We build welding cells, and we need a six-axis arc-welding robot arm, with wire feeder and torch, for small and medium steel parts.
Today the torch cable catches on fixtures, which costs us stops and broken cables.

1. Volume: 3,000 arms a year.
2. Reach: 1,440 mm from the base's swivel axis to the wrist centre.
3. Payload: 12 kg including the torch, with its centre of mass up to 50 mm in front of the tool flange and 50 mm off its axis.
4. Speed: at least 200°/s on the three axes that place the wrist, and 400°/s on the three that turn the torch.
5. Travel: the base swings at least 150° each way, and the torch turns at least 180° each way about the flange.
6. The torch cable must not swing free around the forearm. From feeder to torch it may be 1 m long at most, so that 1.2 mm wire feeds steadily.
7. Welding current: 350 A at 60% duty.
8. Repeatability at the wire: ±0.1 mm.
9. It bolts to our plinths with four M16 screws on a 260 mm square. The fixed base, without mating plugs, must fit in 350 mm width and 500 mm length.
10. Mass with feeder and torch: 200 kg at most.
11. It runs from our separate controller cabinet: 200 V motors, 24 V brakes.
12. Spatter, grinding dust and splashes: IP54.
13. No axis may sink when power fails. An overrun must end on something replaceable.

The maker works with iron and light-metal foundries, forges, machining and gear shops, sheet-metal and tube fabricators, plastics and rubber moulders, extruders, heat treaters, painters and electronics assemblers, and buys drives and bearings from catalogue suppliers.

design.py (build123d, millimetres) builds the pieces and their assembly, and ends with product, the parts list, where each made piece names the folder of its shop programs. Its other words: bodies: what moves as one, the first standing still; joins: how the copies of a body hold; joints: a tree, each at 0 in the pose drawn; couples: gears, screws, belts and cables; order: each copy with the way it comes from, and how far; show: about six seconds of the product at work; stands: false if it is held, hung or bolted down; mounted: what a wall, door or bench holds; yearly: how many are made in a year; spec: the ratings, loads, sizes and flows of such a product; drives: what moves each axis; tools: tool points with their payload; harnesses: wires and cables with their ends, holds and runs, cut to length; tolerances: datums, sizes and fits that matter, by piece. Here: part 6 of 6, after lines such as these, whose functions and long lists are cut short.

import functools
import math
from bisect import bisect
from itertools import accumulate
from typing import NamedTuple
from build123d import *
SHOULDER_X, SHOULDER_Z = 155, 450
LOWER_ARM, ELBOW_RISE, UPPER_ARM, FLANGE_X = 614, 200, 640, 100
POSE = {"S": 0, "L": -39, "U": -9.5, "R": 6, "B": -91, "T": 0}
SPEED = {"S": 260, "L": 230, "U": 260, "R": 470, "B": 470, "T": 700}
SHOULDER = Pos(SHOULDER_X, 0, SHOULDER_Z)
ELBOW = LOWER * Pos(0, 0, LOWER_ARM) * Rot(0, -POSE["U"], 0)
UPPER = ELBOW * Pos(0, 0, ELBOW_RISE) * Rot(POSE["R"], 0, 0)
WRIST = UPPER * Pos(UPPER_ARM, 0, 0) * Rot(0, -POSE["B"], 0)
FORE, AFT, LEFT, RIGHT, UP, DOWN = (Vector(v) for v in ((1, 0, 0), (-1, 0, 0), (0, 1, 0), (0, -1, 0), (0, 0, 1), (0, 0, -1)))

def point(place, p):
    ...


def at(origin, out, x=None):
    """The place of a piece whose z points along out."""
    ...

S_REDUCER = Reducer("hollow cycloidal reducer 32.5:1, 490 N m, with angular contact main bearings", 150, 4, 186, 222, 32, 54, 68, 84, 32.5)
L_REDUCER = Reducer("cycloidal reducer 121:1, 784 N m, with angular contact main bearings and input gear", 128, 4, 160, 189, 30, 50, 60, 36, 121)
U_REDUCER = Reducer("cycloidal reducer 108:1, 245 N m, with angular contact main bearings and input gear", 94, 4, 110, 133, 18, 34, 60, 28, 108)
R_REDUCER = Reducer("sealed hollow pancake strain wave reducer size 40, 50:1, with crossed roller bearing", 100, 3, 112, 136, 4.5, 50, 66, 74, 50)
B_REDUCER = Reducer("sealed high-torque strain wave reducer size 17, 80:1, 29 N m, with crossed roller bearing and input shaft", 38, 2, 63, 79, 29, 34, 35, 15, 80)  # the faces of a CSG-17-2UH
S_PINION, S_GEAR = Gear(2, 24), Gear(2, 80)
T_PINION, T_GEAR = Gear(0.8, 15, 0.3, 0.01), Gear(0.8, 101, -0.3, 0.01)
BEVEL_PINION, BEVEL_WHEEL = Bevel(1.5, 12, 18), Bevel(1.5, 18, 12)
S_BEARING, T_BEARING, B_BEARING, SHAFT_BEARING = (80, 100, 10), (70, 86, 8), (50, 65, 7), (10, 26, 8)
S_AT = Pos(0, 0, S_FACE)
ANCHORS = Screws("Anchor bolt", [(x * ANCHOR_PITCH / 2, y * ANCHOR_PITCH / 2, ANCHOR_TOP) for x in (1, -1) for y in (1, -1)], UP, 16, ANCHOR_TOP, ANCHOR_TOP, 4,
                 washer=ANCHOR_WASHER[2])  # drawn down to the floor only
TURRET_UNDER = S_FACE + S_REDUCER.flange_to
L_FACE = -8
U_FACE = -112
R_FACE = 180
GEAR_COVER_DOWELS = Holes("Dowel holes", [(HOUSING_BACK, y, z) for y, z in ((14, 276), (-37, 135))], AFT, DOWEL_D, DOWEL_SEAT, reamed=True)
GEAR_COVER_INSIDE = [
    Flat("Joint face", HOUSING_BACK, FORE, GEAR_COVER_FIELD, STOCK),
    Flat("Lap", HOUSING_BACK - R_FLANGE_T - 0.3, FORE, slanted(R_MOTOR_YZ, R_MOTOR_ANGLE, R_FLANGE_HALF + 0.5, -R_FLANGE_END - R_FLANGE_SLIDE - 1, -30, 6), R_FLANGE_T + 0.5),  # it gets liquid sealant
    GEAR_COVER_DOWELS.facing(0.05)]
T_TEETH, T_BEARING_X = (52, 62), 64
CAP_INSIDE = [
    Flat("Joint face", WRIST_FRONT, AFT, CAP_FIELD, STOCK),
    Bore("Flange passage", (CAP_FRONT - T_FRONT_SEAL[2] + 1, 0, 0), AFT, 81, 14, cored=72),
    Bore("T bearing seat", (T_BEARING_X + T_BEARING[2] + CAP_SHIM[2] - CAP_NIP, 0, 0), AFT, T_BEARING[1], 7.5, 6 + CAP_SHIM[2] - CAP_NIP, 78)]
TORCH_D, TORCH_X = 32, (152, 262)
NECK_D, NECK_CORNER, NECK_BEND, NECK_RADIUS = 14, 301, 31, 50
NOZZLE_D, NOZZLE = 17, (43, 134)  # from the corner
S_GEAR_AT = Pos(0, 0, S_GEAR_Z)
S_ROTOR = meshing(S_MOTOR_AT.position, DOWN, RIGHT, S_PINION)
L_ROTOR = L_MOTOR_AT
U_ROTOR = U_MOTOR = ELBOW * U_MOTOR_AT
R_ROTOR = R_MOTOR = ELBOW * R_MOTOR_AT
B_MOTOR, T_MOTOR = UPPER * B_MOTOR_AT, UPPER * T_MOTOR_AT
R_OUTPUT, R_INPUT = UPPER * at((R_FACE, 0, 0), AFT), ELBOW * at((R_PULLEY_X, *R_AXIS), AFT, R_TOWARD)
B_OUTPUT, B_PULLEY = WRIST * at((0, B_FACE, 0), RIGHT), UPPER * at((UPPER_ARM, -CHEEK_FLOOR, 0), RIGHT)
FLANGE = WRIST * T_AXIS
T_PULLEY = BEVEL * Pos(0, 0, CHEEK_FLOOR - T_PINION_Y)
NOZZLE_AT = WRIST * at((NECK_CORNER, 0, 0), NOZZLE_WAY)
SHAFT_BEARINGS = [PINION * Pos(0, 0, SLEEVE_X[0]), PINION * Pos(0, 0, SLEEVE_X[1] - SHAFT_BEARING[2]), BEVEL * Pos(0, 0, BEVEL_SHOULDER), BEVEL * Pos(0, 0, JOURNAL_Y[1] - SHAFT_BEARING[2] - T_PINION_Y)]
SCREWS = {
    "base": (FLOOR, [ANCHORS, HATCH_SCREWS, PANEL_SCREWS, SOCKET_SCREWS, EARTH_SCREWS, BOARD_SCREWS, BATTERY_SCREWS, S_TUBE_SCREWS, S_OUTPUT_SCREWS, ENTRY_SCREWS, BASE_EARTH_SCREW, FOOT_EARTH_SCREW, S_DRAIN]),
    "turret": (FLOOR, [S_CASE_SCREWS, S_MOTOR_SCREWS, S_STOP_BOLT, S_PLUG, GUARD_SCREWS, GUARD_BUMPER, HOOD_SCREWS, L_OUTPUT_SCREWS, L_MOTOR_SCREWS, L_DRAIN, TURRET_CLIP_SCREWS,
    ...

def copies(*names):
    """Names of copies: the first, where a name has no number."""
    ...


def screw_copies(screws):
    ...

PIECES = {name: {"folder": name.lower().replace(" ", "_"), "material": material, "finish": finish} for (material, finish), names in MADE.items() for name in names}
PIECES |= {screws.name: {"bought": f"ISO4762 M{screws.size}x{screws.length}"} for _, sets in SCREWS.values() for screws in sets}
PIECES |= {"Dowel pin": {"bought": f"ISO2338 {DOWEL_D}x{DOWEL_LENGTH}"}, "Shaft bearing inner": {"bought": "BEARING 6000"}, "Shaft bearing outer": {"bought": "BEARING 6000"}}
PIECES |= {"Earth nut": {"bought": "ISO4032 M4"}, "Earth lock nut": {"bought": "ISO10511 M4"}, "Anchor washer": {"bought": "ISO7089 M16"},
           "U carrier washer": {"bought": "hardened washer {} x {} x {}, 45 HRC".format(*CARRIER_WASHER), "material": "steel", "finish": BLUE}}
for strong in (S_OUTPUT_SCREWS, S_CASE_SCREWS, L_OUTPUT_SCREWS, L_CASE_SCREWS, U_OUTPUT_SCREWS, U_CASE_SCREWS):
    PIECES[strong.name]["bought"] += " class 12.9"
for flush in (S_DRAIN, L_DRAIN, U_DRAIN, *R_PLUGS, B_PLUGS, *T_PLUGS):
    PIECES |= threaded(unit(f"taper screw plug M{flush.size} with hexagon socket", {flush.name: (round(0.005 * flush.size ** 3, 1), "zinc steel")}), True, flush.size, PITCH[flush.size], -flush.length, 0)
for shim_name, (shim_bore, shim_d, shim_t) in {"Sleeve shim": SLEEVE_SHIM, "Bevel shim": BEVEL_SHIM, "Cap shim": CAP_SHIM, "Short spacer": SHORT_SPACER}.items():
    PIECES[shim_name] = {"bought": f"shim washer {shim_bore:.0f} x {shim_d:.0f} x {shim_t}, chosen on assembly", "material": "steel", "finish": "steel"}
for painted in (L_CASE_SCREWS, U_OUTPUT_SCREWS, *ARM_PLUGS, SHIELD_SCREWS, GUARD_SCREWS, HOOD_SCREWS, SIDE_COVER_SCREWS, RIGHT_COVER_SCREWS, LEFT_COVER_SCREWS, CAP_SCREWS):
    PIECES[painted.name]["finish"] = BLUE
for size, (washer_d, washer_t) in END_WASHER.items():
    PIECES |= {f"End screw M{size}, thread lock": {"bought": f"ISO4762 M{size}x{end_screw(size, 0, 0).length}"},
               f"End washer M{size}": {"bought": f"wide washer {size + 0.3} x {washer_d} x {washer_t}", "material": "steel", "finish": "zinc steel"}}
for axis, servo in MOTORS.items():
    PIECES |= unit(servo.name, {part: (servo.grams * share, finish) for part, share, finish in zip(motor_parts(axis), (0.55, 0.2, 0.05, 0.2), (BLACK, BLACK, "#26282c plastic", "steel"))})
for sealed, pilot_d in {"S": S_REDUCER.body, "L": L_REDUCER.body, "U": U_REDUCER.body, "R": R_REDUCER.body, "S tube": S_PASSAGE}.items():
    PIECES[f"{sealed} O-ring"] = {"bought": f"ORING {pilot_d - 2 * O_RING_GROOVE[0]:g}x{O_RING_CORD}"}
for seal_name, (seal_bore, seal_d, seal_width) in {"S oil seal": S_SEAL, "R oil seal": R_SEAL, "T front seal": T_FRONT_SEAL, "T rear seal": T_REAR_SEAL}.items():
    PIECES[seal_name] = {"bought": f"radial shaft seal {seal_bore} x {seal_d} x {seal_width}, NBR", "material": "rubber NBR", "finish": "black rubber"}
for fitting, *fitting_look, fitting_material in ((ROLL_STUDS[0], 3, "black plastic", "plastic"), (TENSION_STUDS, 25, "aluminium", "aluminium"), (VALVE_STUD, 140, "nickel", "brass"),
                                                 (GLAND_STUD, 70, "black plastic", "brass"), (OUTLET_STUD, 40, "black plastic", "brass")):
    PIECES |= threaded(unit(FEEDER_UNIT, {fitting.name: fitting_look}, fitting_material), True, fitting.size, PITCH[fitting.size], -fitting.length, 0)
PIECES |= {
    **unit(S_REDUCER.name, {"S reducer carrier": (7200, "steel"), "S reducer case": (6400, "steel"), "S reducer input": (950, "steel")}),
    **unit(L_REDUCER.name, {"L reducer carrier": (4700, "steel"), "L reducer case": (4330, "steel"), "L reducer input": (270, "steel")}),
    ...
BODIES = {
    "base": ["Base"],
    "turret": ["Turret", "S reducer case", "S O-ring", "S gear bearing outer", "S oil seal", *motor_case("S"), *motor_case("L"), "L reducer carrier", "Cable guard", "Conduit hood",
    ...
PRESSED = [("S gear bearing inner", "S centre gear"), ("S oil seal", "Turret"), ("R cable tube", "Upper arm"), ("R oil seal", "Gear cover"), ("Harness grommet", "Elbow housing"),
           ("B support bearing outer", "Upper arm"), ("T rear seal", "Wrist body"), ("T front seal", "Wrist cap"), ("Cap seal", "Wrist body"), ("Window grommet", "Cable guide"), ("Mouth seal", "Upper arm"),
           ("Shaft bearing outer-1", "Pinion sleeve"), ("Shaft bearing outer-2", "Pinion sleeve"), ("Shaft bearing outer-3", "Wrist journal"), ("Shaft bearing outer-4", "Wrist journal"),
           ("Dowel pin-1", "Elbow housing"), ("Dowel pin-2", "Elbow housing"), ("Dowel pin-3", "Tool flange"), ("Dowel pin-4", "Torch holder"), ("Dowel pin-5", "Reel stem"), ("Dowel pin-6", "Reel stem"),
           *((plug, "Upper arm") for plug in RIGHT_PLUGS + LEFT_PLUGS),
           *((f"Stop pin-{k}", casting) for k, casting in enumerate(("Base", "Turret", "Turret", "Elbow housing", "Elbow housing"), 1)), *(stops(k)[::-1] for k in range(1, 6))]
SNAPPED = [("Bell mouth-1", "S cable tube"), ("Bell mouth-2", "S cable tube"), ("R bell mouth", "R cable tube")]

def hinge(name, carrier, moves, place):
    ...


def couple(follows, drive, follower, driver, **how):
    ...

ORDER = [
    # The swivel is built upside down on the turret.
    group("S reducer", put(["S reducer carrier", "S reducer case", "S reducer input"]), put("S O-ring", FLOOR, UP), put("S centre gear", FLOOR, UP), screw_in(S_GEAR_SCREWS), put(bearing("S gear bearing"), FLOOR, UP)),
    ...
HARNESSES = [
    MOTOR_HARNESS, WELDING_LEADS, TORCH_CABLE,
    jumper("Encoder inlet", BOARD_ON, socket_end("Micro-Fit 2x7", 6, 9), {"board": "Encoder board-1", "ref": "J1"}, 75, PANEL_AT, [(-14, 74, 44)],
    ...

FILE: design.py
def reach_for(x, y, z, twist, seconds, **how):
    """A move that puts the wrist centre at a point; twist leans the nozzle out of the upright."""
    out, up, forearm = math.hypot(x, y) - SHOULDER_X, z - SHOULDER_Z, math.hypot(UPPER_ARM, ELBOW_RISE)
    span = math.hypot(out, up)
    lower = math.degrees(math.atan2(out, up) - math.acos((LOWER_ARM ** 2 + span ** 2 - forearm ** 2) / (2 * LOWER_ARM * span)))
    upper = math.degrees(math.acos((LOWER_ARM ** 2 + forearm ** 2 - span ** 2) / (2 * LOWER_ARM * forearm)) - math.atan2(ELBOW_RISE, UPPER_ARM)) - 90
    angles = {"S": math.degrees(math.atan2(y, x)), "L": lower, "U": upper, "R": twist / 3, "B": lower - upper - 90 + NECK_BEND, "T": twist}
    return {"move": {name: round(angle - POSE[name], 1) for name, angle in angles.items()}, "seconds": seconds, **how}


# Rated and peak torque in N m: the lower of what motor and reducer give
TORQUE = {"S": (490, 1200), "L": (780, 1600), "U": (245, 600), "R": (65, 190), "B": (25, 56), "T": (16, 35)}

product = {
    "name": "Six-axis arc welding robot arm, 1440 mm reach",
    "yearly": 3000,
    "pieces": PIECES,
    "bodies": {name: copies(*parts) + [copy for screws in SCREWS.get(name, (0, []))[1] for copy in screw_copies(screws)] for name, parts in BODIES.items()},
    "joins": [[*copies(*pair), "press"] for pair in PRESSED] + [[*copies(*pair), "snap"] for pair in SNAPPED] + [["Torch body-1", "Torch holder-1", "clamp"]],
    "joints": [
        hinge("S", "base", "turret", S_AT * Pos(0, 0, S_REDUCER.length / 2)), hinge("L", "turret", "lower arm", SHOULDER * at((0, L_FACE - L_REDUCER.length / 2, 0), LEFT)),
        hinge("U", "lower arm", "elbow", ELBOW * at((0, U_FACE + U_REDUCER.length / 2, 0), RIGHT)), hinge("R", "elbow", "upper arm", UPPER * at((R_FACE - R_REDUCER.length / 2, 0, 0), FORE)),
        hinge("B", "upper arm", "wrist", WRIST * at((0, 0, 0), RIGHT)), hinge("T", "wrist", "flange", FLANGE * Pos(0, 0, T_BEARING_X + T_BEARING[2] / 2)),
        hinge("S gear", "turret", "S gear", S_GEAR_AT), hinge("S rotor", "turret", "S rotor", S_ROTOR), hinge("L rotor", "turret", "L rotor", L_ROTOR), hinge("U rotor", "elbow", "U rotor", U_ROTOR),
        hinge("R input", "elbow", "R input", R_INPUT), hinge("R rotor", "elbow", "R rotor", R_ROTOR), hinge("B input", "upper arm", "B input", B_PULLEY), hinge("B rotor", "upper arm", "B rotor", B_MOTOR),
        hinge("T pinion", "wrist", "T pinion", SHAFT_BEARINGS[0]), hinge("T input", "wrist", "T input", T_PULLEY), hinge("T rotor", "upper arm", "T rotor", T_MOTOR)],
    "couples": [
        couple("S gear", "S", "S reducer input", "S reducer carrier", ratio=S_REDUCER.ratio, unit=True),
        couple("S rotor", "S gear", "S pinion", "S centre gear", ratio=S_GEAR.teeth / S_PINION.teeth),
        couple("L rotor", "L", "L reducer input", "L reducer case", ratio=L_REDUCER.ratio, unit=True),
        couple("U rotor", "U", "U reducer input", "U reducer carrier", ratio=-U_REDUCER.ratio, unit=True),
        couple("R input", "R", "R wave generator", "R reducer output", ratio=R_REDUCER.ratio, unit=True),
        couple("R rotor", "R input", "R motor pulley", "R driven pulley", belt="R belt-1"),
        couple("B input", "B", "B wave generator", "B reducer output", ratio=-B_REDUCER.ratio, unit=True),
        couple("B rotor", "B input", "B motor pulley", "B driven pulley", belt="B belt-1"),
        couple("T pinion", "T", "T pinion shaft", "T ring gear", ratio=-T_GEAR.teeth / T_PINION.teeth),
        couple("T input", "T pinion", "Bevel pinion shaft", "Bevel wheel", ratio=-BEVEL_WHEEL.teeth / BEVEL_PINION.teeth),
        couple("T rotor", "T input", "T motor pulley", "T driven pulley", belt="T belt-1")],
    "drives": [{"joint": name, "by": copies(f"{name} motor stator", f"{name} motor rotor"), "rated": rated, "peak": peak, "speed": SPEED[name], "brake": True, **({"with": "B"} if name == "T" else {})}
               for name, (rated, peak) in TORQUE.items()],
    "tools": [{"on": "Tool flange-1", "at": point(WRIST, (FLANGE_X, 0, 0)), "payload_kg": 12}],
    "tolerances": {"Turret": {"features": [{"at": [0, 0, TURRET_UNDER + 8], "d": S_REDUCER.body, "size": "H7"}]},
                   "Wrist body": {"features": [{"at": [T_BEARING_X, 1 - T_BEARING[1] / 2, 0], "place": 0.02}]},
                   "Wrist cap": {"features": [{"at": Vector(CAP_INSIDE[-1].floor) + LEFT * (T_BEARING[1] / 2 - 1), "place": 0.02}]},
                   **{name: {"features": [{"at": Vector(spot) - holes.out * 2, "d": holes.d, "size": "H7", "position": 0.03} for spot in holes.spots]}
                      for name, holes in (("Elbow housing", GEAR_COVER_DOWELS), ("Gear cover", GEAR_COVER_INSIDE[-1]))}},
    "harnesses": HARNESSES,
    "order": ORDER,
    "show": [reach_for(850, -300, 800, -40, 1.3), *(reach_for(850, y, 800, y * 40 / 300, 0.5, steady=True) for y in (-150, 0, 150, 300)), reach_for(700, 300, 1050, 110, 0.6),
             reach_for(-150, -850, 850, -110, 1.4), {"move": dict.fromkeys(POSE, 0), "seconds": 1.2}],
    "stands": False,
    "mounted": ["Base-1", *screw_copies(ANCHORS)],  # the anchors go on into the floor
    "spec": {"grams": 158000, "volts": 200, "watts": 1500, "ip": 54,
             # the shielding gas, on its last stretch from the torch cable to the arc
             "flows": [{"of": "argon gas", "bar": 0.3, "in": point(WRIST, (TORCH_X[0] + 3, 0, 0)), "out": point(NOZZLE_AT, (4.5, 0, NOZZLE[1] - 3)), "bore": 2}]},
}
